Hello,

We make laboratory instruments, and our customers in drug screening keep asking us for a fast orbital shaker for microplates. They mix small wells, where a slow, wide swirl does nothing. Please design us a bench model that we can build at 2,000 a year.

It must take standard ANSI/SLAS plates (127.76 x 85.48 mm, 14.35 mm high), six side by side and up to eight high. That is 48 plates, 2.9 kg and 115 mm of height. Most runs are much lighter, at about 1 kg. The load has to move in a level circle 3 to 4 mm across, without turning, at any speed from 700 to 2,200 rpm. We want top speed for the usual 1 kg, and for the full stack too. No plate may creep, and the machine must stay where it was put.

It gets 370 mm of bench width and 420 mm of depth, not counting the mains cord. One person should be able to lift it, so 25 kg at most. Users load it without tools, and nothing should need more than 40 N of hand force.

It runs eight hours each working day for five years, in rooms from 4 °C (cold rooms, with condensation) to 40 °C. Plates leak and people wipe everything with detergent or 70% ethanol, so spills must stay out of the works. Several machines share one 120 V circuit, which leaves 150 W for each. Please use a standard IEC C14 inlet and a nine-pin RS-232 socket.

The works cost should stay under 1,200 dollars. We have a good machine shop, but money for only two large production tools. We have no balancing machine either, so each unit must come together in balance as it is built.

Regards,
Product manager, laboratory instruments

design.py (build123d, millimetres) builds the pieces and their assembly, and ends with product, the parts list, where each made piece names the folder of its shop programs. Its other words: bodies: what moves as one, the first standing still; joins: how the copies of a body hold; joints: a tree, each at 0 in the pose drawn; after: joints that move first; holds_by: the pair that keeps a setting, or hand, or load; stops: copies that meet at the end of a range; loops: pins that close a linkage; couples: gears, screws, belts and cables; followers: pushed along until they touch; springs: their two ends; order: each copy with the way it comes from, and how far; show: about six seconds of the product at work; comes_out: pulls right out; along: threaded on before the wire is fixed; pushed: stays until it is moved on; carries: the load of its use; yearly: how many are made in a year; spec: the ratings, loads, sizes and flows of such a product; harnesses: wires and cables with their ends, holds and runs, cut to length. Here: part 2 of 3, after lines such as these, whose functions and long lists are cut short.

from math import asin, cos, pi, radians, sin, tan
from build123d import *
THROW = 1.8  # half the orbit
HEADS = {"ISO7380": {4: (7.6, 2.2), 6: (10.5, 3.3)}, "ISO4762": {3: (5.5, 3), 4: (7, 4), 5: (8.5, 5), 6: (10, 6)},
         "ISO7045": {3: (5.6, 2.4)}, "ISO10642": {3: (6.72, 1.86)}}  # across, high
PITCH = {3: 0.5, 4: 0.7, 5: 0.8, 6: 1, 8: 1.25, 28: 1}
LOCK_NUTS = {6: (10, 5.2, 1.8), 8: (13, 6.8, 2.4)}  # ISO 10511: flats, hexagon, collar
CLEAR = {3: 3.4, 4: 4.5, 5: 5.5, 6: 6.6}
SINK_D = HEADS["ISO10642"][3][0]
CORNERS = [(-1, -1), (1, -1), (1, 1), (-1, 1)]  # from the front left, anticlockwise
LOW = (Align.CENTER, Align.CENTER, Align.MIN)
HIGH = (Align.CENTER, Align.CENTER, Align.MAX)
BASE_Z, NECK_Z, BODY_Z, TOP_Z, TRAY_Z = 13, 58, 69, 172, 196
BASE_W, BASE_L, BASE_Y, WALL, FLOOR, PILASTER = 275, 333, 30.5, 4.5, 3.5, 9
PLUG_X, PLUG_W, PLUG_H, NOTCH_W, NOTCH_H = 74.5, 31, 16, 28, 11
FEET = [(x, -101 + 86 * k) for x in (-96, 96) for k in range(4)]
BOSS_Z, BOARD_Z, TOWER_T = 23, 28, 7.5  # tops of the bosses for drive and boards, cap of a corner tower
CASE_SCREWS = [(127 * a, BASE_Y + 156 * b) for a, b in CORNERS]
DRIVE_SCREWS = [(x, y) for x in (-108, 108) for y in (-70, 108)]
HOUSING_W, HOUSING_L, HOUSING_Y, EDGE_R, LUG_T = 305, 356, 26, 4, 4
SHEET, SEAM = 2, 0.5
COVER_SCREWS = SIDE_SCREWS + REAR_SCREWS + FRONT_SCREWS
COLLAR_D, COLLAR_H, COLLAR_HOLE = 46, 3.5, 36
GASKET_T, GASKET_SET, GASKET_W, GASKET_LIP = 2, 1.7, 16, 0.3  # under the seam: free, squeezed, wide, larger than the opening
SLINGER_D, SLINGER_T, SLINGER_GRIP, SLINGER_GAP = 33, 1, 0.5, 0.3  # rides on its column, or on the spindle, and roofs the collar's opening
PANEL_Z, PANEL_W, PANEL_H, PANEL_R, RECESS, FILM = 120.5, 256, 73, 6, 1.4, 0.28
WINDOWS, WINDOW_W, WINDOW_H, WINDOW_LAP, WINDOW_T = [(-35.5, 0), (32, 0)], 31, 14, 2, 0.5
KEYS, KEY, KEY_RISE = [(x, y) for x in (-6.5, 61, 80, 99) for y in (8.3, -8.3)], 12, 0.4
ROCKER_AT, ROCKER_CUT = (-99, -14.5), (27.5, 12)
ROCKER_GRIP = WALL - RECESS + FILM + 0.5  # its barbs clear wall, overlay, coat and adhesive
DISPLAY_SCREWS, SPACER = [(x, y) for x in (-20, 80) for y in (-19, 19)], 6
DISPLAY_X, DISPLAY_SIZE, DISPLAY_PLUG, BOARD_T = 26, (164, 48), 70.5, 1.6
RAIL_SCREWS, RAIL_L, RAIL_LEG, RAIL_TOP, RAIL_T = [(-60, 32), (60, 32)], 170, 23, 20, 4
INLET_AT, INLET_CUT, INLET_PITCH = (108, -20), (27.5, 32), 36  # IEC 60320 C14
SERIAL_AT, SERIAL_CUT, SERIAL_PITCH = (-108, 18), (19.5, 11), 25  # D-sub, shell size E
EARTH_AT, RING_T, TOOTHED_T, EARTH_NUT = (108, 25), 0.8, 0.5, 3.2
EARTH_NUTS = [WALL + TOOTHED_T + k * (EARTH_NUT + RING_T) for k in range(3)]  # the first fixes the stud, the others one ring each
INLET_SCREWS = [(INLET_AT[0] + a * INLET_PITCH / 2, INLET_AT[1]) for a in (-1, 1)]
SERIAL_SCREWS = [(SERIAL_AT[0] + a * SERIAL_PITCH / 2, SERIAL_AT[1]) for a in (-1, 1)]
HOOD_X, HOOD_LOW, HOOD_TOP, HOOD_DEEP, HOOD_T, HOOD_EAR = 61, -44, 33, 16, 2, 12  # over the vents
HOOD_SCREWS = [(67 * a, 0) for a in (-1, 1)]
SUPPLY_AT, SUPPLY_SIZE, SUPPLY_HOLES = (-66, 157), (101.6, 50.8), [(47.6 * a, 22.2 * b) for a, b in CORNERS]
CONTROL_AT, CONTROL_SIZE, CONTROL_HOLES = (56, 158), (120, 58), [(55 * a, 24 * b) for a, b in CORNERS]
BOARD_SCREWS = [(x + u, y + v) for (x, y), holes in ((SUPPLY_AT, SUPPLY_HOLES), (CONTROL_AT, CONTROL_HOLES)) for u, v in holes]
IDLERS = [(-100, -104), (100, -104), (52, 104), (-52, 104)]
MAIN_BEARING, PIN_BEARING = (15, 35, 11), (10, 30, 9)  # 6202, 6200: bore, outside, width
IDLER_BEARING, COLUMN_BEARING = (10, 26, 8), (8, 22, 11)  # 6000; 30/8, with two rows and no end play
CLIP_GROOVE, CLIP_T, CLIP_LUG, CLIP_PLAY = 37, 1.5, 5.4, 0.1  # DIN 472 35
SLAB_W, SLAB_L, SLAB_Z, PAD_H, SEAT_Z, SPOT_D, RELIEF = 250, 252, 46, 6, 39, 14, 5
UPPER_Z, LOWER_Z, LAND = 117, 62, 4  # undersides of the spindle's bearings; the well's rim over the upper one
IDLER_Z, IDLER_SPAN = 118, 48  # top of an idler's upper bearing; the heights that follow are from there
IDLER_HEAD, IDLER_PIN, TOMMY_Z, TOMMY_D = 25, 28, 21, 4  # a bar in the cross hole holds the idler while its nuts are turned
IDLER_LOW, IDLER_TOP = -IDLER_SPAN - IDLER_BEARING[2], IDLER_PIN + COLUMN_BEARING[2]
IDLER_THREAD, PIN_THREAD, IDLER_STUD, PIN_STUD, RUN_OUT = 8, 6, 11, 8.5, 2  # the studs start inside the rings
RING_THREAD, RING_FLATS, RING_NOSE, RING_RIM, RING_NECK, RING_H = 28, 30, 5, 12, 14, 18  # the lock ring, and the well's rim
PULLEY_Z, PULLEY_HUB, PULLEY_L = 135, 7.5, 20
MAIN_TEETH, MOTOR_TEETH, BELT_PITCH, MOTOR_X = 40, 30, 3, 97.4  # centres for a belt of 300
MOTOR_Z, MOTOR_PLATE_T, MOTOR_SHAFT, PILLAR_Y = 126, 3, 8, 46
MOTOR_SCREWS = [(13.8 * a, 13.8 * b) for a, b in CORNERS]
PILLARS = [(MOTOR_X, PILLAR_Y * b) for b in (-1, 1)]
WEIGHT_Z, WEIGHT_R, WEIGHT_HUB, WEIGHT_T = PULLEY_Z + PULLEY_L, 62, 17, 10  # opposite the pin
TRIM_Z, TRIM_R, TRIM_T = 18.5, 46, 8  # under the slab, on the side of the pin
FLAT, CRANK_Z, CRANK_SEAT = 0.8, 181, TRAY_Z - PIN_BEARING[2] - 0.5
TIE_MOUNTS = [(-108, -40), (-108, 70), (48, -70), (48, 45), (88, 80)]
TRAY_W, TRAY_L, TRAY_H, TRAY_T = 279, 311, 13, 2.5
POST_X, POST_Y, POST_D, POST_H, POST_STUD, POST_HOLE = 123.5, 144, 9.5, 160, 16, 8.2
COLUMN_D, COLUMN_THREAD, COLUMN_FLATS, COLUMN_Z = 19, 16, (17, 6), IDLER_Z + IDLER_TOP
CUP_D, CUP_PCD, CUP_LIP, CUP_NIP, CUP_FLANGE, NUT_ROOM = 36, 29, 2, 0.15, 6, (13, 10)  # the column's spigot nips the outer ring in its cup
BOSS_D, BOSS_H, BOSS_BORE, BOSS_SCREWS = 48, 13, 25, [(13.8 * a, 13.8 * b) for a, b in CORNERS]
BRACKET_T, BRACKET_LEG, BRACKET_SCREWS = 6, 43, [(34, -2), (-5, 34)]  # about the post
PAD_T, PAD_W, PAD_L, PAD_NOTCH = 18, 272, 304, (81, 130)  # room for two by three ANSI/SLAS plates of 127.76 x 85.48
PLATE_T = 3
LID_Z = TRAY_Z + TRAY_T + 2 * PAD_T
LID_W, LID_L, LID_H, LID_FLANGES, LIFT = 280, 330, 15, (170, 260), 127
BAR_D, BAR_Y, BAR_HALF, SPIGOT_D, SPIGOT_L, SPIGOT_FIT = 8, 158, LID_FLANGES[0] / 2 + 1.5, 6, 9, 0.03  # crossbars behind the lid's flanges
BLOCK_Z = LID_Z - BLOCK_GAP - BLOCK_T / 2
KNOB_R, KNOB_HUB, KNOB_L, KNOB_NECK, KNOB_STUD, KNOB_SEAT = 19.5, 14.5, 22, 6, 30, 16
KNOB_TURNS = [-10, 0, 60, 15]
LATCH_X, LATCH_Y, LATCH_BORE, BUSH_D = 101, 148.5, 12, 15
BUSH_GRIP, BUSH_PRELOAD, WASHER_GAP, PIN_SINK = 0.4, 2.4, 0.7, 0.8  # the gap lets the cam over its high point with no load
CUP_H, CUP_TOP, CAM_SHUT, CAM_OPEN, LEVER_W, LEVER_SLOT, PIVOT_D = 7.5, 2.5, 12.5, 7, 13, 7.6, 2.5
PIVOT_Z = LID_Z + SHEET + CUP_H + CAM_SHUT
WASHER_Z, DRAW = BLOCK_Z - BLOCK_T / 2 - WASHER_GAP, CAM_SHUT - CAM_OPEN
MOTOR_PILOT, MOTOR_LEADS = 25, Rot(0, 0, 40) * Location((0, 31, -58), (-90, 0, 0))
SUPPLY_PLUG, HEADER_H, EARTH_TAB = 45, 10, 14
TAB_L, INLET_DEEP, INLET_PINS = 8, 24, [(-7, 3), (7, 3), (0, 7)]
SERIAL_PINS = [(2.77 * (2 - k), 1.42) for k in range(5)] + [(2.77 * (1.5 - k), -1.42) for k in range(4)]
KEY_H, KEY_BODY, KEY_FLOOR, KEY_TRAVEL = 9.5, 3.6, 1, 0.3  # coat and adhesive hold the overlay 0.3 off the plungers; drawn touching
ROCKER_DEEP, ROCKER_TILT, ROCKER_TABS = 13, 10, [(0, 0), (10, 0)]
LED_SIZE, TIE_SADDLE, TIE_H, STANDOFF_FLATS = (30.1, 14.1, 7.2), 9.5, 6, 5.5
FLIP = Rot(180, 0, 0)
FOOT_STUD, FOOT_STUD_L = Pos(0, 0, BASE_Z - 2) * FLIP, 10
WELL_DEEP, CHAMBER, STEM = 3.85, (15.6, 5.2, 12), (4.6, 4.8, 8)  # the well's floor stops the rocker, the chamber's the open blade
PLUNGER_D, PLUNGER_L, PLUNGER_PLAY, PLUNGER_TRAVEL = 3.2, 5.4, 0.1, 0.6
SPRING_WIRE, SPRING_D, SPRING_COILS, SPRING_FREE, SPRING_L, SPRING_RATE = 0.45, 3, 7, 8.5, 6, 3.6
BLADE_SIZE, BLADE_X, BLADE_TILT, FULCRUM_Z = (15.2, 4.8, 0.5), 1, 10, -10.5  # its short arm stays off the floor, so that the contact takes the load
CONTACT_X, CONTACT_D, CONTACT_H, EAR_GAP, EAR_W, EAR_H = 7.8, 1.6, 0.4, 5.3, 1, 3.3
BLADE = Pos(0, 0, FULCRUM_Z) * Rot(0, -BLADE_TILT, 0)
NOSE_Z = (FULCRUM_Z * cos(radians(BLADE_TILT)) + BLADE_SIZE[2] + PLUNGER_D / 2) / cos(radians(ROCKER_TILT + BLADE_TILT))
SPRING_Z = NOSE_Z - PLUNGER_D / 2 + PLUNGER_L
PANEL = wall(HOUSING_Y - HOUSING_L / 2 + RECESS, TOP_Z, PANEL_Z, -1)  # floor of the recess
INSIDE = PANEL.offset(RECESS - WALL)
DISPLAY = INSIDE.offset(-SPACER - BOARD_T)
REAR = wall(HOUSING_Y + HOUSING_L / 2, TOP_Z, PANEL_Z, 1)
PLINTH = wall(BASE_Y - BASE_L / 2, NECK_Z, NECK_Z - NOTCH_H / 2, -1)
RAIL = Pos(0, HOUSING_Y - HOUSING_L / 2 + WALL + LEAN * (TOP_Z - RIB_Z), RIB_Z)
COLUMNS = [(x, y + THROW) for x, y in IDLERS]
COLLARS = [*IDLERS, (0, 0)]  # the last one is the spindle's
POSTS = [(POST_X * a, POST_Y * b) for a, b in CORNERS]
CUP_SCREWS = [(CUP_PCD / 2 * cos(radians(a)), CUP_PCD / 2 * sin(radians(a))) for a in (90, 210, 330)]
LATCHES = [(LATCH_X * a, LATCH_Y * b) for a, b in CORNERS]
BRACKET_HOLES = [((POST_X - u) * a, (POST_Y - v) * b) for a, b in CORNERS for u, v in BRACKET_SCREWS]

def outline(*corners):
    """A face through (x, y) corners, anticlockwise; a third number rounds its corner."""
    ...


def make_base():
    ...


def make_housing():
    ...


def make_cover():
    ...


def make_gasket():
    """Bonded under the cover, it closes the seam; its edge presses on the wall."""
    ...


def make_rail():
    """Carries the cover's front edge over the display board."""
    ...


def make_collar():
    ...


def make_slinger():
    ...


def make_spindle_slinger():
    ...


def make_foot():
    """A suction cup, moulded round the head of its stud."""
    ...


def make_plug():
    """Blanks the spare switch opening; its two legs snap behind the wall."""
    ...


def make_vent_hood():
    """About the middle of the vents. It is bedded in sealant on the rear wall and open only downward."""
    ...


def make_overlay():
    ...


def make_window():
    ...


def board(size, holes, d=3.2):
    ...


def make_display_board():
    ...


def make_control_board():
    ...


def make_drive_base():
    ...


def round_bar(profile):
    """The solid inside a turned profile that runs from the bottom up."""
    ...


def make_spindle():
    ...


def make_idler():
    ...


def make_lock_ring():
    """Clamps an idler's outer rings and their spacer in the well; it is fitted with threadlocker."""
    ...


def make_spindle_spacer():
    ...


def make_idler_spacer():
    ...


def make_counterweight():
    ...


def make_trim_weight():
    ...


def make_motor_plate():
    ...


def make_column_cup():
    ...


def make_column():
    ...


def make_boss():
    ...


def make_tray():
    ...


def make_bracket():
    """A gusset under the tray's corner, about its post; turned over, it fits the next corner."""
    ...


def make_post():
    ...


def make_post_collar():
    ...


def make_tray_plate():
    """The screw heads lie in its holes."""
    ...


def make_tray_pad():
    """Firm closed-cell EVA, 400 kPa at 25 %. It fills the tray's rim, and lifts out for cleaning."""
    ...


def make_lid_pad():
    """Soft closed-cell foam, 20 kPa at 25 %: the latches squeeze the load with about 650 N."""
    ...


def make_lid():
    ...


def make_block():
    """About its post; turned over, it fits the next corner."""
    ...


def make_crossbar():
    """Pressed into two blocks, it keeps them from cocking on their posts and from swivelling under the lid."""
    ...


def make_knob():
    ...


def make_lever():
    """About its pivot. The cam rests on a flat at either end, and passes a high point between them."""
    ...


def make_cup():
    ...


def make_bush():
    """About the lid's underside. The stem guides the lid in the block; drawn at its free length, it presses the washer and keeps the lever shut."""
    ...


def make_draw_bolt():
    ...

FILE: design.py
# ---------------------------------------------------------------- bought parts

def make_screw(standard, d, length):
    across, high = HEADS[standard][d]
    r = across / 2
    head = {"ISO7380": [(d / 2, 0), (r, 0), (r, 0.55 * high, 0.4 * high), (0.45 * r, high)], "ISO4762": [(d / 2, 0), (r, 0), (r, high, 0.4)],
            "ISO7045": [(d / 2, 0), (r, 0), (r, high, 0.6 * high)], "ISO10642": [(d / 2, -high), (r, 0)]}[standard]
    with BuildPart() as screw:
        add(round_bar([(0.4 * d, -length), (d / 2, 0.1 * d - length), *head]))
        with BuildSketch(Plane.XY.offset(head[-1][1])):
            RegularPolygon(0.32 * d, 6, major_radius=False)
        extrude(amount=-0.55 * high, mode=Mode.SUBTRACT)
    return screw.part


def make_bolt(length):
    """ISO 4017 M6."""
    with BuildPart() as bolt:
        with BuildSketch():
            RegularPolygon(5, 6, major_radius=False)
        extrude(amount=4)
        add(round_bar([(2.4, -length), (3, 0.6 - length), (3, 0)]))
    return bolt.part


def make_set_screw(d, length):
    with BuildPart() as screw:
        add(round_bar([(0.38 * d, -length), (d / 2, 0.12 * d - length), (d / 2, 0)]))
        with BuildSketch():
            RegularPolygon(d / 4, 6, major_radius=False)
        extrude(amount=-0.4 * length, mode=Mode.SUBTRACT)
    return screw.part


def make_nut(d, flats, high, collar=0):
    with BuildPart() as nut:
        with BuildSketch():
            RegularPolygon(flats / 2, 6, major_radius=False)
        extrude(amount=high)
        add(round_bar([(flats / 2, 0), (0.6 * flats, 0.08 * flats), (0.6 * flats, high - 0.08 * flats), (flats / 2, high)]), mode=Mode.INTERSECT)
        Cylinder(0.46 * flats, high + collar, align=LOW)
        Hole(d / 2, 2 * high)
    return nut.part


def make_ring(bore, outside, high):
    with BuildPart() as ring:
        Cylinder(outside / 2, high, align=LOW)
        Hole(bore / 2, high)
    return ring.part


def make_bearing(bore, outside, width):
    """The inner ring, and the outer ring with its shields (2Z); the balls are left out."""
    land = bore + 0.32 * (outside - bore)
    return make_ring(bore, land, width), make_ring(land + 0.1, outside, width)


def make_column_bearing():
    """Its two rows of balls are drawn as one rib that runs in the outer ring."""
    (inner, outer), (bore, outside, width) = make_bearing(*COLUMN_BEARING), COLUMN_BEARING
    rib, race = [Pos(0, 0, 2 - play / 2) * make_ring(bore, outside - 4 + play, width - 4 + play) for play in (0, 0.1)]
    return inner + rib, outer - race


def make_standoff():
    with BuildPart() as standoff:
        Cylinder(0.59 * STANDOFF_FLATS, SPACER, align=LOW)
        chamfer(standoff.edges().filter_by(GeomType.CIRCLE), 0.08 * STANDOFF_FLATS)
        with BuildSketch():
            RegularPolygon(STANDOFF_FLATS / 2, 6, major_radius=False, rotation=30)
        extrude(amount=SPACER, mode=Mode.INTERSECT)
        Hole(1.5, SPACER)
    return standoff.part


def make_circlip():
    r, lug = CLIP_GROOVE / 2, CLIP_LUG
    with BuildPart() as clip:
        with BuildSketch():
            Circle(r)
            Circle(r - lug / 2, mode=Mode.SUBTRACT)
            with Locations((0, 0.45 * lug + 0.5 - r)), GridLocations(1.6 * lug, 0, 2, 1):
                Circle(0.4 * lug)
                Circle(0.18 * lug, mode=Mode.SUBTRACT)
            Circle(r, mode=Mode.INTERSECT)
            Rectangle(0.7 * lug, 2 * r, align=(Align.CENTER, Align.MAX), mode=Mode.SUBTRACT)
        extrude(amount=CLIP_T)
    return clip.part


def pitch_radius(teeth):
    return teeth * BELT_PITCH / (2 * pi)


def make_pulley(teeth, bore, hub, screw):
    r = pitch_radius(teeth) - 0.38
    with BuildPart() as pulley:
        add(round_bar([(hub / 2, 0), (hub / 2, PULLEY_HUB), (r + 2.2, PULLEY_HUB), (r + 2.2, PULLEY_HUB + 1.2), (r, PULLEY_HUB + 1.2),
                       (r, PULLEY_L - 1.2), (r + 2.2, PULLEY_L - 1.2), (r + 2.2, PULLEY_L)]))
        with Locations((0, 0, PULLEY_HUB + 1.2)), PolarLocations(r - 0.3, teeth):
            Cylinder(0.95, PULLEY_L - PULLEY_HUB - 2.4, align=LOW, mode=Mode.SUBTRACT)
        Hole(bore / 2, PULLEY_L)
        with Locations(Location((0, 0, PULLEY_HUB / 2), (-90, 0, 0))):
            Cylinder(screw / 2, hub, align=LOW, mode=Mode.SUBTRACT)
    return pulley.part


def make_belt():
    """Its back; the teeth are left off."""
    r1, r2 = pitch_radius(MAIN_TEETH), pitch_radius(MOTOR_TEETH)
    a = asin((r1 - r2) / MOTOR_X)
    with BuildPart() as belt:
        with BuildSketch():
            for h, mode in ((0.8, Mode.ADD), (-0.38, Mode.SUBTRACT)):
                (x1, y1), (x2, y2) = [(x + (r + h) * sin(a), (r + h) * cos(a)) for x, r in ((0, r1), (MOTOR_X, r2))]
                with BuildLine():
                    Line((x1, y1), (x2, y2))
                    ThreePointArc((x2, y2), (MOTOR_X + r2 + h, 0), (x2, -y2))
                    Line((x2, -y2), (x1, -y1))
                    ThreePointArc((x1, -y1), (-r1 - h, 0), (x1, y1))
                make_face(mode=mode)
        extrude(amount=4.5, both=True)
    return belt.part


def make_motor():
    with BuildPart() as motor:
        add(round_bar([(26.5, -75), (28.5, -73), (28.5, 0), (MOTOR_PILOT / 2, 0), (MOTOR_PILOT / 2, 2)]))
        with Locations(MOTOR_LEADS):
            Box(20, 8, 6, align=HIGH)
        Hole(MOTOR_SHAFT / 2 + 0.05, 12)
        with Locations(*MOTOR_SCREWS):
            Hole(2, 9)
    return motor.part


def make_motor_shaft():
    with BuildPart() as shaft:
        add(round_bar([(MOTOR_SHAFT / 2, -12), (MOTOR_SHAFT / 2, 26.5), (MOTOR_SHAFT / 2 - 0.5, 27)]))
        with Locations((0, MOTOR_SHAFT / 2 - 0.5, 7)):
            Box(10, 2, 25, align=(Align.CENTER, Align.MIN, Align.MIN), mode=Mode.SUBTRACT)
    return shaft.part


def make_supply():
    with BuildPart() as supply:
        add(board(SUPPLY_SIZE, SUPPLY_HOLES, 3.4))
        with Locations((8, 0, BOARD_T)):
            Box(28, 30, 25, align=LOW)  # transformer
        with Locations((-20, 0, BOARD_T)):
            Cylinder(9, 27, align=LOW)
        with Locations((0, -22, BOARD_T), (0, 22, BOARD_T)):
            Box(70, 4, 27, align=LOW)  # heat sinks
        with Locations((-SUPPLY_PLUG, 0, BOARD_T), (SUPPLY_PLUG, 0, BOARD_T)):
            Box(8.5, 12, HEADER_H, align=LOW)  # JST VH headers: mains, 36 V
        with Locations((-SUPPLY_PLUG, EARTH_TAB, BOARD_T)):
            Box(4.8, 0.8, TAB_L, align=LOW)  # earth tab
    return supply.part


def make_inlet():
    with BuildPart() as inlet:
        extrude(outline((-22.5, -4, 4), (-15, -18, 3), (15, -18, 3), (22.5, -4, 4), (22.5, 4, 4), (15, 18, 3), (-15, 18, 3), (-22.5, 4, 4)), amount=3)
        with BuildSketch():
            RectangleRounded(INLET_CUT[0] - 0.4, INLET_CUT[1] - 0.4, 2.3)
        extrude(amount=-INLET_DEEP)
        extrude(Pos(0, 5, 3) * outline((-12.3, -8.3), (12.3, -8.3), (12.3, 3.3), (7.3, 8.3), (-7.3, 8.3), (-12.3, 3.3)), amount=-16.5, mode=Mode.SUBTRACT)
        with Locations((0, 0, -13.5)), Locations(*INLET_PINS):
            Box(2, 4, 15, align=LOW)
        with Locations((0, 0, -INLET_DEEP)), Locations(*INLET_PINS):
            Box(0.8, 4.8, TAB_L, align=HIGH)
        with Locations((0, 0, 3)), GridLocations(INLET_PITCH, 0, 2, 1):
            CounterSinkHole(CLEAR[3] / 2, SINK_D / 2, 3, 90)
        with BuildSketch(Plane.XY.offset(3)), Locations((0, -10.2)):  # fuse drawer
            Rectangle(24, 8)
            Rectangle(23, 7, mode=Mode.SUBTRACT)
        extrude(amount=-1.5, mode=Mode.SUBTRACT)
    return inlet.part


def make_serial_socket():
    with BuildPart() as socket:
        with BuildSketch():
            RectangleRounded(30.8, 12.5, 1)
        extrude(amount=1)
        for top, low, deep in ((8.9, 7.4, 7), (9.4, 8, -WALL - 1)):
            extrude(outline((-low, -4.2, 2), (low, -4.2, 2), (top, 4.2, 2), (-top, 4.2, 2)), amount=deep)
        with Locations((0, 0, 7)), Locations(*SERIAL_PINS):
            Hole(0.55, 5)
        with Locations((0, 0, -WALL - 1)), Locations(*SERIAL_PINS):
            Cylinder(0.7, 3, align=HIGH)
        with GridLocations(SERIAL_PITCH, 0, 2, 1):
            Hole(1.6, 2)
    return socket.part


def make_jack_screw():
    with BuildPart() as screw:
        add(make_nut(2.8, 4.75, 5))
        add(round_bar([(1.5, -6), (1.5, 0), (2, 0), (2, 1)]))
    return screw.part


def make_switch():
    """Its seals, a membrane under the rocker and a soft lip under the bezel, are not drawn."""
    w, h = ROCKER_CUT
    with BuildPart() as switch:
        with BuildSketch():
            RectangleRounded(30.5, 16.5, 1.2)
        extrude(amount=2)
        chamfer(switch.faces().sort_by(Axis.Z)[-1].edges(), 0.6)
        Box(w - 0.3, h - 0.3, ROCKER_DEEP, align=HIGH)
        extrude(Plane.XZ.shift_origin((0, 0, -ROCKER_GRIP)) * outline((-w / 2 - 0.6, 0), (-w / 2 + 0.2, -6), (w / 2 - 0.2, -6), (w / 2 + 0.6, 0)), amount=3, both=True)
        with Locations((0, 0, -WELL_DEEP)):
            Box(22.6, 10.4, 8, align=LOW, mode=Mode.SUBTRACT)
        with Locations((BLADE_X, 0)):
            Box(*CHAMBER, align=HIGH, mode=Mode.SUBTRACT)
        # The middle tab ends in the fulcrum, the outer one in the fixed contact; they are drawn as one with the case
        extrude(Plane.XZ * outline((-0.4, -ROCKER_DEEP), (0.4, -ROCKER_DEEP), (0.4, FULCRUM_Z - 0.4), (0, FULCRUM_Z), (-0.4, FULCRUM_Z - 0.4)),
                amount=BLADE_SIZE[1] / 2, both=True)
        with Locations(BLADE * Pos(CONTACT_X, 0, BLADE_SIZE[2] + CONTACT_H)):
            Cylinder(CONTACT_D / 2, CONTACT_H, align=HIGH)
            with Locations((CONTACT_D / 2, 0)):
                Box(2 * CONTACT_D + 0.2, BLADE_SIZE[1], 0.8, align=LOW)
        with Locations(Plane.XZ):
            Hole(0.85, 5.6)
        with Locations((0, 0, -ROCKER_DEEP)), Locations(*ROCKER_TABS):
            Box(0.8, 4.8, TAB_L, align=HIGH)
    return switch.part


def make_rocker():
    with BuildPart() as rocker:
        with BuildSketch(Plane.XZ):
            Circle(11)
            add(outline((0, 2.6), (-11, 4.5), (-11, -2), (11, -2), (11, 4.5)), mode=Mode.INTERSECT)
        extrude(amount=5, both=True)
        with Locations(Plane.XZ):
            Cylinder(0.8, 11)
        Box(*STEM, align=HIGH)
        with Locations((0, 0, SPRING_Z + SPRING_L)):
            Cylinder((PLUNGER_D + PLUNGER_PLAY) / 2, SPRING_L + PLUNGER_L, align=HIGH, mode=Mode.SUBTRACT)
    return rocker.part


def make_rocker_plunger():
    """About the centre of its round nose."""
    with BuildPart() as plunger:
        Cylinder(PLUNGER_D / 2, SPRING_Z - NOSE_Z, align=LOW)
        Sphere(PLUNGER_D / 2, arc_size2=0, align=HIGH)
    return plunger.part


def make_contact_blade():
    """About its fulcrum. Should the contact stick, the rocker's stem forces the blade over by its ears."""
    _, w, t = BLADE_SIZE
    with BuildPart() as blade:
        with Locations((BLADE_X, 0)):
            Box(*BLADE_SIZE, align=LOW)
        with GridLocations(EAR_GAP + EAR_W, w - t, 2, 2):
            Box(EAR_W, t, EAR_H, align=LOW)
    return blade.part


def make_display():
    """Four red seven-segment digits, 9 high."""
    with BuildPart() as display:
        Box(*LED_SIZE, align=LOW)
        with BuildSketch(Plane.XY.offset(LED_SIZE[2])), GridLocations(7.5, 0, 4, 1):
            with GridLocations(0, 4.1, 1, 3):
                Rectangle(3.2, 0.8)
            with GridLocations(4.4, 4.1, 2, 2):
                Rectangle(0.8, 3.2)
        extrude(amount=-0.2, mode=Mode.SUBTRACT)
    return display.part


def make_key():
    """A tactile switch and its plunger."""
    with BuildPart() as body:
        Box(6, 6, KEY_BODY, align=LOW)
        with Locations((0, 0, KEY_BODY)):
            Hole(1.8, KEY_BODY - KEY_FLOOR)
    return body.part, round_bar([(1.75, KEY_FLOOR + KEY_TRAVEL), (1.75, KEY_BODY), (1.5, KEY_H)])


def make_tie_mount():
    """About its screw; the tie passes under the saddle."""
    with BuildPart() as mount:
        extrude(Plane.YZ * outline((-5, 0), (TIE_SADDLE + 4.5, 0), (TIE_SADDLE + 4.5, TIE_H), (5, TIE_H), (5, 2), (-5, 2)), amount=5, both=True)
        with Locations((0, TIE_SADDLE, 3)):
            Box(10, 5, 2, mode=Mode.SUBTRACT)
        Hole(CLEAR[4] / 2, 2)
    return mount.part


def make_pivot_pin():
    return round_bar([(1, -12), (PIVOT_D / 2, -11.3), (PIVOT_D / 2, 0), (2.2, 0), (2.2, 1.5, 1.3)])


# ---------------------------------------------------------------- assembly

TRAY = Pos(0, THROW)
MOTOR = Pos(MOTOR_X, 0, MOTOR_Z)
HANDS = [Rot(0, 0, 0), Rot(0, 180, 0), Rot(0, 0, 180), Rot(180, 0, 0)]  # one piece serves all four corners
BLOCKS = [TRAY * Pos(x, y, BLOCK_Z) * hand for (x, y), hand in zip(POSTS, HANDS)]
KNOBS = [TRAY * Pos(x + a * (POST_D / 2 + KNOB_STUD - KNOB_SEAT), y, BLOCK_Z) * Rot(0, 90 * a, 0) * Rot(0, 0, 90 + 90 * a + turn)
         for (x, y), (a, _), turn in zip(POSTS, CORNERS, KNOB_TURNS)]
LATCH_AXES = [TRAY * Pos(x, y) * Rot(0, 0, 180 * (x > 0)) for x, y in LATCHES]
SWITCH = PANEL.location * Pos(*ROCKER_AT, FILM)
ROCKER = SWITCH * Rot(0, ROCKER_TILT, 0)
INWARD = Rot(-90, 0, 0)  # a set screw that bears from +y


def at(places, z, frame=Location()):
    return [frame * Pos(x, y, z) for x, y in places]


def copies(places, piece):
    return [place * piece for place in places]


if __name__ == "__main__":
    main_inner, main_outer = make_bearing(*MAIN_BEARING)
    pin_inner, pin_outer = make_bearing(*PIN_BEARING)
    idler_inner, idler_outer = make_bearing(*IDLER_BEARING)
    column_inner, column_outer = make_column_bearing()
    key, plunger = make_key()
    main_seats = [Pos(0, 0, z) for z in (LOWER_Z, UPPER_Z)]
    idler_seats = [Pos(x, y, IDLER_Z + z) for x, y in IDLERS for z in (-IDLER_BEARING[2], IDLER_LOW)]
    pin_seat, column_seats = Pos(0, THROW, TRAY_Z - PIN_BEARING[2]), at(COLUMNS, IDLER_Z + IDLER_PIN)
    columns = at(COLUMNS, COLUMN_Z)
    panel, rear, inside, tray_top = PANEL.location, REAR.location, INSIDE.location, TRAY_Z + TRAY_T
    button, flat = make_screw("ISO7380", 4, 10), MAIN_BEARING[0] / 2 - FLAT
    assembly = Compound(children=[
        make_base(),  # Base-1
        *copies(at(FEET, 0), make_foot()),  # Foot
        *copies(at(FEET, 0), FOOT_STUD * make_bolt(FOOT_STUD_L)),  # Foot stud
        PLINTH.location * Pos(PLUG_X, 0) * make_plug(),  # Blanking plug-1
        make_drive_base(),  # Drive base-1
        *copies(at(DRIVE_SCREWS, SEAT_Z), make_screw("ISO4762", 6, 25)),  # Drive screw
        make_spindle(),  # Spindle-1
        *copies(main_seats, main_inner),  # Spindle bearing inner
        *copies(main_seats, main_outer),  # Spindle bearing outer
        Pos(0, 0, LOWER_Z + MAIN_BEARING[2]) * make_spindle_spacer(),  # Spindle spacer-1
        Pos(0, 0, UPPER_Z + MAIN_BEARING[2]) * make_circlip(),  # Spindle circlip-1
        Pos(0, 0, PULLEY_Z) * make_pulley(MAIN_TEETH, MAIN_BEARING[0], 28, 5),  # Spindle pulley-1
        Pos(0, 0, WEIGHT_Z) * make_counterweight(),  # Counterweight-1
        Pos(0, flat + 8, PULLEY_Z + PULLEY_HUB / 2) * INWARD * make_set_screw(5, 8),  # Pulley set screw-1
        Pos(0, flat + 10, WEIGHT_Z + WEIGHT_T / 2) * INWARD * make_set_screw(5, 10),  # Weight set screw-1
        Pos(0, 0, TRIM_Z) * Rot(0, 0, 180) * make_trim_weight(),  # Trim weight-1
        Rot(0, 0, 180) * Pos(0, flat + 10, TRIM_Z + TRIM_T / 2) * INWARD * make_set_screw(4, 10),  # Trim set screw-1
        *copies(at(IDLERS, IDLER_Z), make_idler()),  # Idler
        *copies(idler_seats, idler_inner),  # Idler bearing inner
        *copies(idler_seats, idler_outer),  # Idler bearing outer
        *copies(at(IDLERS, IDLER_Z - IDLER_SPAN), make_idler_spacer()),  # Idler spacer
        *copies(at(IDLERS, IDLER_Z + IDLER_LOW), FLIP * make_nut(IDLER_THREAD, *LOCK_NUTS[IDLER_THREAD])),  # Idler nut
        *copies(at(IDLERS, IDLER_Z), make_lock_ring()),  # Lock ring
        *copies(column_seats, column_inner),  # Column bearing inner
        *copies(column_seats, column_outer),  # Column bearing outer
        *copies(columns, make_column_cup()),  # Column cup
        *copies(columns, make_nut(PIN_THREAD, *LOCK_NUTS[PIN_THREAD])),  # Pin nut
        *copies(columns, make_column()),  # Column
        *copies([place for column in columns for place in at(CUP_SCREWS, CUP_FLANGE, column)], make_screw("ISO4762", 3, 10)),  # Cup screw
        MOTOR * make_motor(),  # Motor-1
        MOTOR * make_motor_shaft(),  # Motor shaft-1
        MOTOR * make_motor_plate(),  # Motor plate-1
        *copies(at(MOTOR_SCREWS, MOTOR_PLATE_T, MOTOR), make_screw("ISO4762", 4, 10)),  # Motor screw
        *copies(at(PILLARS, MOTOR_Z + MOTOR_PLATE_T), make_ring(6.4, 12, 1.6)),  # Plate washer
        *copies(at(PILLARS, MOTOR_Z + MOTOR_PLATE_T + 1.6), make_screw("ISO4762", 6, 16)),  # Plate screw
        Pos(MOTOR_X, 0, PULLEY_Z) * make_pulley(MOTOR_TEETH, MOTOR_SHAFT, 20, 4),  # Motor pulley-1
        Pos(MOTOR_X, MOTOR_SHAFT / 2 - 0.5 + 6, PULLEY_Z + PULLEY_HUB / 2) * INWARD * make_set_screw(4, 6),  # Motor set screw-1
        Pos(0, 0, PULLEY_Z + (PULLEY_HUB + PULLEY_L) / 2) * make_belt(),  # Belt-1
        *copies(at(TIE_MOUNTS, SLAB_Z), make_tie_mount()),  # Tie mount
        *copies(at(TIE_MOUNTS, SLAB_Z + 2), button),  # Mount screw
        Pos(*SUPPLY_AT, BOARD_Z) * make_supply(),  # Power supply-1
        Pos(*CONTROL_AT, BOARD_Z) * make_control_board(),  # Control board-1
        *copies(at(BOARD_SCREWS, BOARD_Z + BOARD_T), make_screw("ISO7045", 3, 8)),  # Board screw
        make_housing(),  # Housing-1
        *copies(at(CASE_SCREWS, NECK_Z + LUG_T), make_screw("ISO4762", 5, 12)),  # Case screw
        RAIL * make_rail(),  # Cover rail-1
        *copies(at(RAIL_SCREWS, 0, panel), make_screw("ISO10642", 3, 8)),  # Rail screw
        DISPLAY.location * Pos(DISPLAY_X, 0) * make_display_board(),  # Display board-1
        *copies(at(WINDOWS, -SPACER, inside), make_display()),  # LED display
        *copies(at(KEYS, -SPACER, inside), key),  # Key switch
        *copies(at(KEYS, -SPACER, inside), plunger),  # Key plunger
        *copies(at(DISPLAY_SCREWS, -SPACER, inside), make_standoff()),  # Display standoff
        *copies(at(DISPLAY_SCREWS, 0, panel), make_screw("ISO10642", 3, 16)),  # Display screw
        *copies(at(DISPLAY_SCREWS, 0, DISPLAY.location), FLIP * make_nut(3, 5.5, 2.4, 1.6)),  # Display nut
        panel * make_overlay(),  # Overlay-1
        *copies(at(WINDOWS, -WINDOW_T, panel), make_window()),  # Window
        SWITCH * make_switch(),  # Mains switch-1
        ROCKER * make_rocker(),  # Rocker-1
        ROCKER * Pos(0, 0, SPRING_Z) * make_ring(SPRING_D - 2 * SPRING_WIRE, SPRING_D, SPRING_L),  # Rocker spring-1
        ROCKER * Pos(0, 0, NOSE_Z) * make_rocker_plunger(),  # Rocker plunger-1
        SWITCH * BLADE * make_contact_blade(),  # Contact blade-1
        rear * Pos(INLET_AT) * make_inlet(),  # Mains inlet-1
        *copies(at(INLET_SCREWS, 3, rear), make_screw("ISO10642", 3, 8)),  # Inlet screw
        rear * Pos(SERIAL_AT) * make_serial_socket(),  # Serial socket-1
        *copies(at(SERIAL_SCREWS, 1, rear), make_jack_screw()),  # Jack screw
        rear * make_vent_hood(),  # Vent hood-1
        *copies(at(HOOD_SCREWS, HOOD_T, rear), make_screw("ISO7045", 3, 8)),  # Hood screw
        rear * Pos(EARTH_AT) * make_screw("ISO7380", 4, 20),  # Earth stud-1
        rear * Pos(*EARTH_AT, -WALL) * FLIP * make_ring(4.3, 8, TOOTHED_T),  # Earth washer-1
        *copies([rear * Pos(*EARTH_AT, -z) * FLIP for z in EARTH_NUTS], make_nut(4, 7, EARTH_NUT)),  # Earth nut
        Pos(0, 0, TOP_Z - SHEET) * make_cover(),  # Cover-1
        Pos(0, HOUSING_Y, TOP_Z - SHEET - GASKET_T) * make_gasket(),  # Cover gasket-1
        *copies(at(COLLARS, TOP_Z), make_collar()),  # Collar
        *copies(at(COLUMNS, TOP_Z + COLLAR_H + SLINGER_GAP), make_slinger()),  # Slinger
        Pos(0, 0, TOP_Z + COLLAR_H + SLINGER_GAP) * make_spindle_slinger(),  # Spindle slinger-1
        *copies(at(COVER_SCREWS, TOP_Z), button),  # Cover screw
        TRAY * Pos(0, 0, TRAY_Z - BOSS_H) * make_boss(),  # Tray boss-1
        pin_seat * pin_inner,  # Crank bearing inner-1
        pin_seat * pin_outer,  # Crank bearing outer-1
        TRAY * Pos(0, 0, TRAY_Z) * make_tray(),  # Tray-1
        *copies(at(BOSS_SCREWS, tray_top, TRAY), button),  # Boss screw
        *copies(at(COLUMNS, tray_top), make_screw("ISO7380", 6, 16)),  # Column screw
        *copies([place * hand for place, hand in zip(at(POSTS, TRAY_Z - BRACKET_T / 2, TRAY), HANDS)], make_bracket()),  # Corner bracket
        *copies(at(BRACKET_HOLES, tray_top, TRAY), make_screw("ISO10642", 3, 8)),  # Bracket screw
        *copies(at(POSTS, tray_top, TRAY), make_post()),  # Post
        *copies(at(POSTS, tray_top, TRAY), make_post_collar()),  # Post collar
        *copies(at(POSTS, TRAY_Z - BRACKET_T, TRAY), FLIP * make_nut(8, 13, 7.5)),  # Post nut
        TRAY * Pos(0, 0, tray_top) * make_tray_plate(),  # Tray plate-1
        TRAY * Pos(0, 0, tray_top + PLATE_T) * make_tray_pad(),  # Tray pad-1
        *copies(BLOCKS, make_block()),  # Slide block
        *copies(at([(0, -BAR_Y), (0, BAR_Y)], BLOCK_Z, TRAY), Rot(0, 90, 0) * make_crossbar()),  # Crossbar
        *copies(KNOBS, make_knob()),  # Knob
        *copies(KNOBS, Pos(0, 0, KNOB_SEAT) * make_bolt(KNOB_STUD)),  # Knob stud
        TRAY * Pos(0, 0, LID_Z + SHEET) * FLIP * make_lid(),  # Lid-1
        TRAY * Pos(0, 0, LID_Z - PAD_T) * make_lid_pad(),  # Lid pad-1
        *copies(LATCH_AXES, Pos(0, 0, LID_Z) * make_bush()),  # Latch bush
        *copies(LATCH_AXES, Pos(0, 0, LID_Z + SHEET) * make_cup()),  # Latch cup
        *copies(LATCH_AXES, Pos(0, 0, PIVOT_Z) * make_lever()),  # Latch lever
        *copies(LATCH_AXES, Pos(0, 0, PIVOT_Z) * make_draw_bolt()),  # Draw bolt
        *copies([Pos(0, PIN_SINK - LEVER_W / 2 - 0.1, PIVOT_Z) * place * Rot(90 if x < 0 else -90, 0, 0) for place, (x, _) in zip(LATCH_AXES, LATCHES)], make_pivot_pin()),  # Pivot pin
        *copies(LATCH_AXES, Pos(0, 0, WASHER_Z) * FLIP * make_ring(5.3, 15, 1)),  # Latch washer
        *copies(LATCH_AXES, Pos(0, 0, WASHER_Z - 1) * FLIP * make_nut(5, 8, 4.7, 1.5)),  # Latch nut
    ])


# ---------------------------------------------------------------- product

def names(piece, count):
    return [f"{piece}-{k + 1}" for k in range(count)]


def each(k, *pieces):
    return [f"{piece}-{k}" for piece in pieces]


def put(what, way=None, travel=60, **more):
    return {"put": [what] if isinstance(what, str) else what, **({"from": list(way), "travel": travel} if way else {}), **more}


def group(name, *steps):
    return {"group": name, "steps": list(steps)}


def made(name, material, finish, **more):
    return {name: {"folder": name.lower().replace(" ", "_"), "material": material, "finish": finish, **more}}


def unit(name, material, finish, grams, **more):
    return {"bought": name, "material": material, "finish": finish, "grams": grams, **more}


def thread(d, start, end, male=False):
    return {"male": male, "d": d, "pitch": PITCH[d], "from": start, "to": end}


def rings(bearing, k):
    return each(k, bearing + " inner", bearing + " outer")


def spot(frame, x=0, y=0, z=0):
    return tuple((Location(frame) * Pos(x, y, z)).position)


def tie(k, radius):
    """A cable tie round a bundle that lies along y on the saddle of a mount."""
    x, y = TIE_MOUNTS[k - 1]
    return {"tie": f"Tie mount-{k}", "at": [x, y + TIE_SADDLE, SLAB_Z + TIE_H + radius], "along": BACK}


def plug(board, ref):
    return {"board": f"{board} board-1", "ref": ref}


def earth_ring(k, out):
    """A ring terminal that lies on the stud's k-th nut."""
    return {"on": "Earth stud-1", "by": "ring M4", "at": spot(REAR, *EARTH_AT, -EARTH_NUTS[k - 1] - EARTH_NUT), "out": out, "row": AHEAD}


def header(side, pins):
    """The mains (-1) or 36 V (1) header of the supply."""
    return {"on": "Power supply-1", "by": f"JST VH {pins}", "at": spot(SUPPLY, side * SUPPLY_PLUG, 0, HEADER_H), "out": UP, "row": BACK}


def terminals(copy, kind, out, **pins):
    return {"on": copy, "by": kind, "at": tuple(sum(map(Vector, pins.values()), Vector()) / len(pins)), "out": out, "pins": pins}


def act(name, joint, start, end, grip, at, by, *curve):
    return {"act": name, "joint": joint, "from": start, "to": end, "grip": grip, "at": at, "hold": "Base-1", "by": by, "curve": curve, "source": "worked"}


FOUR, EIGHT = range(1, 5), range(1, 9)
UP, DOWN, BACK, FORE = (0, 0, 1), (0, 0, -1), (0, 1, 0), (0, -1, 0)
OUT, IN = tuple(PANEL.z_dir), tuple(-PANEL.z_dir)
AFT, AHEAD = tuple(REAR.z_dir), tuple(-REAR.z_dir)
GREY, BLACK, SIGNALS = "#aeb3bb paint", "#17181c paint", ("red", "black", "white", "orange", "grey")
MOTOR_NAME = "brushless DC motor 57 mm, 36 V 92 W, 4000 rpm, 0.22 N m, 3.5 A, with Hall sensors"
SWITCH_NAME = ("snap-in rocker switch 30.5 x 16.5, sealed to IP65 at the front, 1-pole, 250 V 10 A, 5 N, for panels to 4 mm, "
               f"with its spring: wire {SPRING_WIRE}, {SPRING_COILS} active coils, free length {SPRING_FREE}, {SPRING_RATE} N/mm")
KEY_NAME = "tactile switch 6 x 6 x 9.5, 2.5 N, 12 V 50 mA"
PATCH, CASED = " with locking patch", {"after": "Case screw-4"}
LOOSE = {f"knob {k}": -180 for k in FOUR}
OPEN = {f"latch {k}": 90 for k in FOUR}

SUPPLY, LEADS = Pos(*SUPPLY_AT, BOARD_Z + BOARD_T), MOTOR * MOTOR_LEADS
INLET_TABS = [spot(REAR, INLET_AT[0] + x, INLET_AT[1] + y, -INLET_DEEP - 2) for x, y in INLET_PINS]
SWITCH_TABS = [spot(SWITCH, x, y, -ROCKER_DEEP - TAB_L / 2) for x, y in ROCKER_TABS]
SERIAL_CUPS = [spot(REAR, SERIAL_AT[0] + x, SERIAL_AT[1] + y, -WALL - 4) for x, y in SERIAL_PINS]
HANDLE, LID_EAR = spot(LATCH_AXES[0], 36, 0, PIVOT_Z + 2), spot(TRAY, 10 - LID_W / 2, 5 - LID_L / 2, LID_Z + SHEET)
BORE, CLICK = [["Slide block-1", "Post-1"]], ["Rocker plunger-1", "Contact blade-1"]
CAM, STUD = [["Latch lever-1", "Latch cup-1"], "Latch bush-1", "Lid pad-1", "Tray pad-1"], [["Knob stud-1", "Post-1"], ["Knob stud-1", "Slide block-1"]]

product = {
    "name": "High-speed orbital microplate shaker",
    "yearly": 2000,
    "pieces": {
        **made("Base", "aluminium A380", "#1e2026 paint"),
        **made("Housing", "aluminium A380", GREY),
        **made("Cover", "aluminium 5052-H32", GREY),
        **made("Cover rail", "mild steel S235", "zinc steel"),
        **made("Collar", "rubber EPDM", "black rubber"),
        **made("Cover gasket", "rubber EPDM", "black rubber"),
        **made("Slinger", "rubber EPDM", "black rubber"),
        **made("Spindle slinger", "rubber EPDM", "black rubber"),
        **made("Vent hood", "PA6-GF30", "black plastic"),
        **made("Foot", "rubber NBR", "black rubber"),
        **made("Blanking plug", "PA6", "#1e2026 plastic"),
        **made("Overlay", "PET", "#ecedf0 plastic", flexible=True),
        **made("Window", "PC", "#3a0a0e clear"),
        **made("Display board", "FR4", "green"),
        **made("Control board", "FR4", "green"),
        **made("Drive base", "cast iron", "dark grey paint",
               threads=[thread(RING_THREAD, [x, y, IDLER_Z + RING_RIM], [x, y, IDLER_Z + RING_NOSE - 1]) for x, y in IDLERS]),
        **made("Spindle", "alloy steel 42CrMo4", "steel"),
        **made("Idler", "alloy steel 42CrMo4", "steel"),
        **made("Counterweight", "mild steel S235", "zinc steel"),
        **made("Trim weight", "mild steel S235", "zinc steel"),
        **made("Spindle spacer", "mild steel S235", "steel"),
        **made("Idler spacer", "mild steel S235", "steel"),
        **made("Lock ring", "free-cutting steel 11SMnPb30", "blackened steel", threads=[thread(RING_THREAD, [0, 0, RING_NOSE], [0, 0, RING_RIM], True)]),
        **made("Column cup", "aluminium 6061-T6", "aluminium"),
        **made("Motor plate", "mild steel S235", "zinc steel"),
        **made("Column", "aluminium 6061-T6", "aluminium"),
        **made("Tray boss", "free-cutting steel 11SMnPb30", "blackened steel"),
        **made("Tray", "aluminium 5052-H32", BLACK),
        **made("Corner bracket", "aluminium 6061-T6", "aluminium"),
        **made("Post", "stainless steel 17-4PH", "stainless steel", threads=[thread(8, [0, 0, -POST_STUD], [0, 0, RUN_OUT - TRAY_T - BRACKET_T], True)]),
        **made("Post collar", "stainless steel 17-4PH", "stainless steel"),
        **made("Tray plate", "aluminium 5052-H32", "black anodised aluminium"),
        **made("Tray pad", "foam", "black foam"),
        **made("Lid pad", "foam", "black foam"),
        **made("Lid", "aluminium 5052-H32", "#2b2c33 paint"),
        **made("Slide block", "aluminium 6061-T6", "aluminium"),
        **made("Crossbar", "aluminium 6061-T6", "black anodised aluminium"),
        **made("Knob", "PA6-GF30", "black plastic"),
        **made("Latch lever", "PA6-GF30", "#1b1c21 plastic"),
        **made("Latch cup", "PA6-GF30", "#1b1c21 plastic"),
        **made("Latch bush", "rubber CR", "black rubber"),
        **made("Draw bolt", "cold-heading steel C10C", "blackened steel"),
        **{f"{name} bearing {ring}": {"bought": f"BEARING {size}"} for ring in ("inner", "outer")
           for name, size in (("Spindle", 6202), ("Crank", 6200), ("Idler", 6000))},
        **{f"Column bearing {ring}": unit("double row angular contact ball bearing 30/8-2Z, 8 x 22 x 11", "bearing steel 100Cr6", "steel", grams)
           for ring, grams in (("inner", 6), ("outer", 14))},
        **{name: {"bought": size} for name, size in {
            "Foot stud": f"ISO4017 M6x{FOOT_STUD_L}", "Knob stud": f"ISO4017 M6x{KNOB_STUD}", "Plate washer": "ISO7089 M6",
            "Idler nut": f"ISO10511 M{IDLER_THREAD}", "Pin nut": f"ISO10511 M{PIN_THREAD}", "Display nut": "ISO10511 M3", "Earth nut": "ISO4032 M4"}.items()},
        **{name: {"bought": size + PATCH} for name, size in {
            "Drive screw": "ISO4762 M6x25", "Case screw": "ISO4762 M5x12",
            "Pulley set screw": "ISO4026 M5x8", "Weight set screw": "ISO4026 M5x10", "Motor set screw": "ISO4026 M4x6",
            "Trim set screw": "ISO4026 M4x10", "Cup screw": "ISO4762 M3x10", "Display screw": "ISO10642 M3x16",
            "Motor screw": "ISO4762 M4x10", "Plate screw": "ISO4762 M6x16", "Mount screw": "ISO7380 M4x10",
            "Board screw": "ISO7045 M3x8", "Hood screw": "ISO7045 M3x8", "Rail screw": "ISO10642 M3x8", "Inlet screw": "ISO10642 M3x8", "Earth stud": "ISO7380 M4x20",
            "Boss screw": "ISO7380 M4x10", "Column screw": "ISO7380 M6x16", "Bracket screw": "ISO10642 M3x8"}.items()},
        "Cover screw": {"bought": "ISO7380 M4x10" + PATCH, "finish": "blackened steel"},
        "Earth washer": unit("serrated lock washer DIN 6798 A 4.3, 8 x 0.5", "spring steel", "zinc steel", 0.1),  # drawn without its teeth
        "Post nut": unit("high hexagon nut ISO 4033 M8, A2," + PATCH, "stainless steel 304", "stainless steel", 5.6, threads=[thread(8, [0, 0, 0], [0, 0, 7.5])]),
        "Latch nut": {"bought": "ISO10511 M5", "finish": "blackened steel"},
        "Latch washer": unit("large washer ISO7093 M5, 15 x 1", "mild steel", "blackened steel", 1.2),
        "Pivot pin": unit("grooved pin 2.5 x 12, round head, steel, ISO 8746", "mild steel", "blackened steel", 0.6),
        "Spindle circlip": unit("bore circlip DIN 472 35 x 1.5", "spring steel", "blackened spring steel", 3.3, flexible=True),
        "Spindle pulley": unit("timing pulley HTD 3M, 40 teeth, 9 mm belt, bore 15", "aluminium 6061", "aluminium", 40,
                               threads=[thread(5, [0, 7.5, PULLEY_HUB / 2], [0, 14, PULLEY_HUB / 2])]),
        "Motor pulley": unit("timing pulley HTD 3M, 30 teeth, 9 mm belt, bore 8", "aluminium 6061", "aluminium", 24,
                             threads=[thread(4, [0, 4, PULLEY_HUB / 2], [0, 10, PULLEY_HUB / 2])]),
        "Belt": unit("timing belt HTD 3M, 9 wide, endless, 300 long", "rubber", "black rubber", 6, flexible=True),
        "Motor": unit(MOTOR_NAME, "steel", "black paint", 950, threads=[thread(4, [x, y, 0], [x, y, -9]) for x, y in MOTOR_SCREWS]),
        "Motor shaft": unit(MOTOR_NAME, "steel", "steel", 15),
        "Power supply": unit("open frame power supply 2 x 4 inch, 100-240 V to 36 V, 100 W", "FR4", "#3d5a3a plastic", 160),
        "Mains inlet": unit("IEC appliance inlet C14, 10 A, with 5 x 20 fuse T2A, screwed, 4.8 mm tabs", "pa6", "black plastic", 18),
        "Mains switch": unit(SWITCH_NAME, "pa66", "black plastic", 5),
        "Rocker": unit(SWITCH_NAME, "pa66", "black plastic", 1.5),
        "Rocker spring": unit(SWITCH_NAME, "spring steel", "steel", 0.09),
        "Rocker plunger": unit(SWITCH_NAME, "pa66", "white plastic", 0.04),
        "Contact blade": unit(SWITCH_NAME, "brass", "silver", 0.4),
        "Serial socket": unit("D-sub socket, 9 pins, solder cups", "steel", "nickel", 6),
        "Jack screw": unit("D-sub jack screw M3", "brass", "nickel", 0.8, threads=[thread(3, [0, 0, 0], [0, 0, -6], True)]),
        "LED display": unit("LED display, red, 4 digits 9 mm, common cathode, 2 V 20 mA", "epoxy", "#4a0a0c plastic", 3),
        "Key switch": unit(KEY_NAME, "pa66", "black plastic", 0.25),
        "Key plunger": unit(KEY_NAME, "pa66", "black plastic", 0.08),
        "Display standoff": unit("hexagon standoff M3 x 6, female-female, 5.5 across flats, brass", "brass", "brass", 1.05, threads=[thread(3, [0, 0, 0], [0, 0, SPACER])]),
        "Tie mount": unit("cable tie mount for an M4 screw, nylon", "pa66", "white plastic", 0.7),
    },
    "bodies": {
        "frame": ["Base-1"],
        "rotor": ["Motor shaft-1", "Motor pulley-1", "Motor set screw-1"],
        "spindle": each(1, "Spindle", "Spindle pulley", "Counterweight", "Trim weight", "Pulley set screw", "Weight set screw", "Trim set screw",
                        "Crank bearing inner", "Spindle slinger") + names("Spindle bearing inner", 2),
        "tray": each(1, "Tray", "Tray plate", "Tray pad", "Tray boss", "Crank bearing outer") + names("Bracket screw", 8) + names("Cup screw", 12) + [
            copy for k in FOUR for copy in each(k, "Column", "Column cup", "Column bearing outer", "Slinger", "Column screw", "Boss screw",
                                                "Corner bracket", "Post", "Post collar", "Post nut")],
        **{f"idler {k}": each(k, "Idler", "Idler nut", "Pin nut", "Column bearing inner") + names("Idler bearing inner", 8)[2 * k - 2:2 * k] for k in FOUR},
        "front bar": ["Crossbar-1", "Slide block-1", "Slide block-2"],
        "rear bar": ["Crossbar-2", "Slide block-3", "Slide block-4"],
        **{f"knob {k}": each(k, "Knob", "Knob stud") for k in FOUR},
        "lid": ["Lid-1", "Lid pad-1"] + names("Latch cup", 4) + names("Latch bush", 4),
        **{f"bolt {k}": each(k, "Draw bolt", "Pivot pin", "Latch washer", "Latch nut") for k in FOUR},
        **{f"lever {k}": each(k, "Latch lever") for k in FOUR},
        "rocker": ["Rocker-1", "Rocker spring-1"],
        "rocker plunger": ["Rocker plunger-1"],
        "contact blade": ["Contact blade-1"],
        **{f"key {k}": each(k, "Key plunger") for k in EIGHT},
    },
    "joins": [
        *[[f"Foot-{k}", f"Foot stud-{k}", "overmould"] for k in EIGHT],
        *[[f"Knob-{k}", f"Knob stud-{k}", "overmould"] for k in FOUR],
        *[[f"Spindle bearing inner-{k}", "Spindle-1", "press"] for k in (1, 2)],
        *[[f"Spindle bearing outer-{k}", "Drive base-1", "press"] for k in (1, 2)],
        *[[f"Idler bearing inner-{2 * k - 1}", f"Idler-{k}", "press"] for k in FOUR],
        *[[f"Slide block-{k}", f"Crossbar-{(k + 1) // 2}", "press"] for k in FOUR],
        *[[f"Idler bearing outer-{k}", "Drive base-1", "press"] for k in EIGHT],
        *[each(k, *pair) + ["press"] for k in FOUR for pair in (("Column bearing outer", "Column cup"), ("Slinger", "Column"), ("Pivot pin", "Draw bolt"),
                                                                 ("Latch bush", "Latch cup"))],
        *[[f"Latch bush-{k}", "Lid-1", "press"] for k in FOUR],
        ["Crank bearing inner-1", "Spindle-1", "press"], ["Crank bearing outer-1", "Tray boss-1", "press"],
        ["Spindle slinger-1", "Spindle-1", "press"],
        ["Blanking plug-1", "Base-1", "snap"], ["Mains switch-1", "Housing-1", "snap"],
        ["Overlay-1", "Housing-1", "glue"], ["Cover gasket-1", "Cover-1", "glue"], ["Lid pad-1", "Lid-1", "glue"],
        ["Tray plate-1", "Tray-1", "glue"], ["Tray pad-1", "Tray plate-1", "rests"],
        *[[f"Window-{k}", "Overlay-1", "glue"] for k in (1, 2)],
        # Displays and keys are soldered by pins that are not drawn
        *[[f"LED display-{k}", "Display board-1", "solder"] for k in (1, 2)],
        *[[f"Key switch-{k}", "Display board-1", "solder"] for k in EIGHT],
    ],
    "joints": [
        {"name": "motor", "type": "hinge", "on": "frame", "moves": "rotor", "at": [MOTOR_X, 0, MOTOR_Z], "axis": UP},
        {"name": "spindle", "type": "hinge", "on": "frame", "moves": "spindle", "at": [0, 0, UPPER_Z], "axis": UP},
        {"name": "orbit", "type": "hinge", "on": "spindle", "moves": "tray", "at": [0, THROW, TRAY_Z - PIN_BEARING[2] / 2], "axis": UP},
        *[{"name": f"idler {k}", "type": "hinge", "on": "frame", "moves": f"idler {k}", "at": [x, y, IDLER_Z + IDLER_LOW / 2], "axis": UP} for k, (x, y) in zip(FOUR, IDLERS)],
        {"name": "height", "type": "slide", "on": "tray", "moves": "front bar", "at": [-POST_X, THROW - POST_Y, BLOCK_Z], "axis": UP, "range": [0, LIFT],
         "after": LOOSE, "comes_out": True, "holds_by": ["Knob stud-1", "Post-1"]},
        *[{"name": f"knob {k}", "type": "screw", "on": "front bar" if b < 0 else "rear bar", "moves": f"knob {k}", "at": tuple(place.position), "axis": [-a, 0, 0],
           "pitch": PITCH[6], "range": [-3600, 0], "comes_out": True} for k, place, (a, b) in zip(FOUR, KNOBS, CORNERS)],
        # Unlatched, the lid lies on the plates and the two bars hang from it; latching draws it down into the foam
        {"name": "lid", "type": "slide", "on": "front bar", "moves": "lid", "at": [-LATCH_X, THROW - LATCH_Y, BLOCK_Z], "axis": UP, "range": [0, DRAW + WASHER_GAP],
         "after": OPEN, "holds_by": "load"},
        {"name": "rear bar", "type": "slide", "on": "lid", "moves": "rear bar", "at": [LATCH_X, THROW + LATCH_Y, BLOCK_Z], "axis": DOWN, "range": [0, DRAW + WASHER_GAP],
         "after": OPEN | LOOSE, "holds_by": ["Knob stud-3", "Post-3"]},
        *[{"name": f"bolt {k}", "type": "slide", "on": "lid", "moves": f"bolt {k}", "at": [x, y + THROW, LID_Z], "axis": DOWN, "range": [-WASHER_GAP, DRAW + 0.5]}
          for k, (x, y) in zip(FOUR, LATCHES)],
        *[{"name": f"latch {k}", "type": "hinge", "on": f"bolt {k}", "moves": f"lever {k}", "at": [x, y + THROW, PIVOT_Z], "axis": [0, a, 0], "range": [0, 105],
           "holds_by": each(k, "Latch lever", "Latch cup")} for k, (x, y), (a, _) in zip(FOUR, LATCHES, CORNERS)],
        {"name": "power", "type": "hinge", "on": "frame", "moves": "rocker", "at": tuple(SWITCH.position), "axis": tuple(PANEL.y_dir), "range": [-2 * ROCKER_TILT, 0]},
        {"name": "contact blade", "type": "hinge", "on": "frame", "moves": "contact blade", "at": spot(SWITCH * BLADE), "axis": tuple(PANEL.y_dir), "range": [0, 2 * BLADE_TILT]},
        {"name": "rocker plunger", "type": "slide", "on": "rocker", "moves": "rocker plunger", "at": spot(ROCKER, z=SPRING_Z), "axis": tuple(Plane(ROCKER).z_dir),
         "range": [0, PLUNGER_TRAVEL]},
        *[{"name": f"key {k}", "type": "slide", "on": "frame", "moves": f"key {k}", "at": spot(INSIDE, *key, KEY_BODY - SPACER), "axis": IN, "range": [0, KEY_TRAVEL]}
          for k, key in zip(EIGHT, KEYS)],
    ],
    "loops": [{"between": [f"idler {k}", "tray"], "at": [x, y, IDLER_Z + IDLER_PIN + COLUMN_BEARING[2] / 2], "axis": UP} for k, (x, y) in zip(FOUR, COLUMNS)],
    "couples": [{"follows": "spindle", "drive": "motor", "between": ["Spindle pulley-1", "Motor pulley-1"], "belt": "Belt-1"}],
    # The bush presses a bolt over the last 2.4 of its draw; before that it hangs by its weight
    "followers": [{"joint": f"bolt {k}", "between": each(k, "Latch lever", "Latch cup"), "toward": 1} for k in FOUR] + [
        {"joint": "contact blade", "between": ["Contact blade-1", "Rocker-1"], "pushed": True},  # the plunger tips it just ahead of the stem
        {"joint": "rocker plunger", "between": CLICK, "toward": -1}],
    "springs": [{"copy": "Rocker spring-1", "from": ["rocker plunger", spot(ROCKER, z=SPRING_Z)], "to": ["rocker", spot(ROCKER, z=SPRING_Z + SPRING_L)]}],
    "stops": [{"joint": "height", "at": 0, "between": ["Lid pad-1", "Tray pad-1"]},
              *[{"joint": joint, "at": end, "between": each(k, piece, "Slide block")}
                for joint, k in (("lid", 1), ("rear bar", 3)) for end, piece in ((0, "Latch bush"), (DRAW + WASHER_GAP, "Latch washer"))],
              *[{"joint": f"knob {k}", "at": 0, "between": each(k, "Knob stud", "Post")} for k in FOUR],
              *[{"joint": "power", "at": end, "between": ["Rocker-1", "Mains switch-1"]} for end in (-2 * ROCKER_TILT, 0)]],
    "order": [
        put("Base-1"),
        # Feet and knobs come off their moulds with the studs in them
        *[step for k in EIGHT for step in (group(f"foot {k}", put(f"Foot stud-{k}"), put(f"Foot-{k}", DOWN, 20)), put(f"@foot {k}", DOWN, 20))],
        put("Blanking plug-1", PLINTH.z_dir, 20),
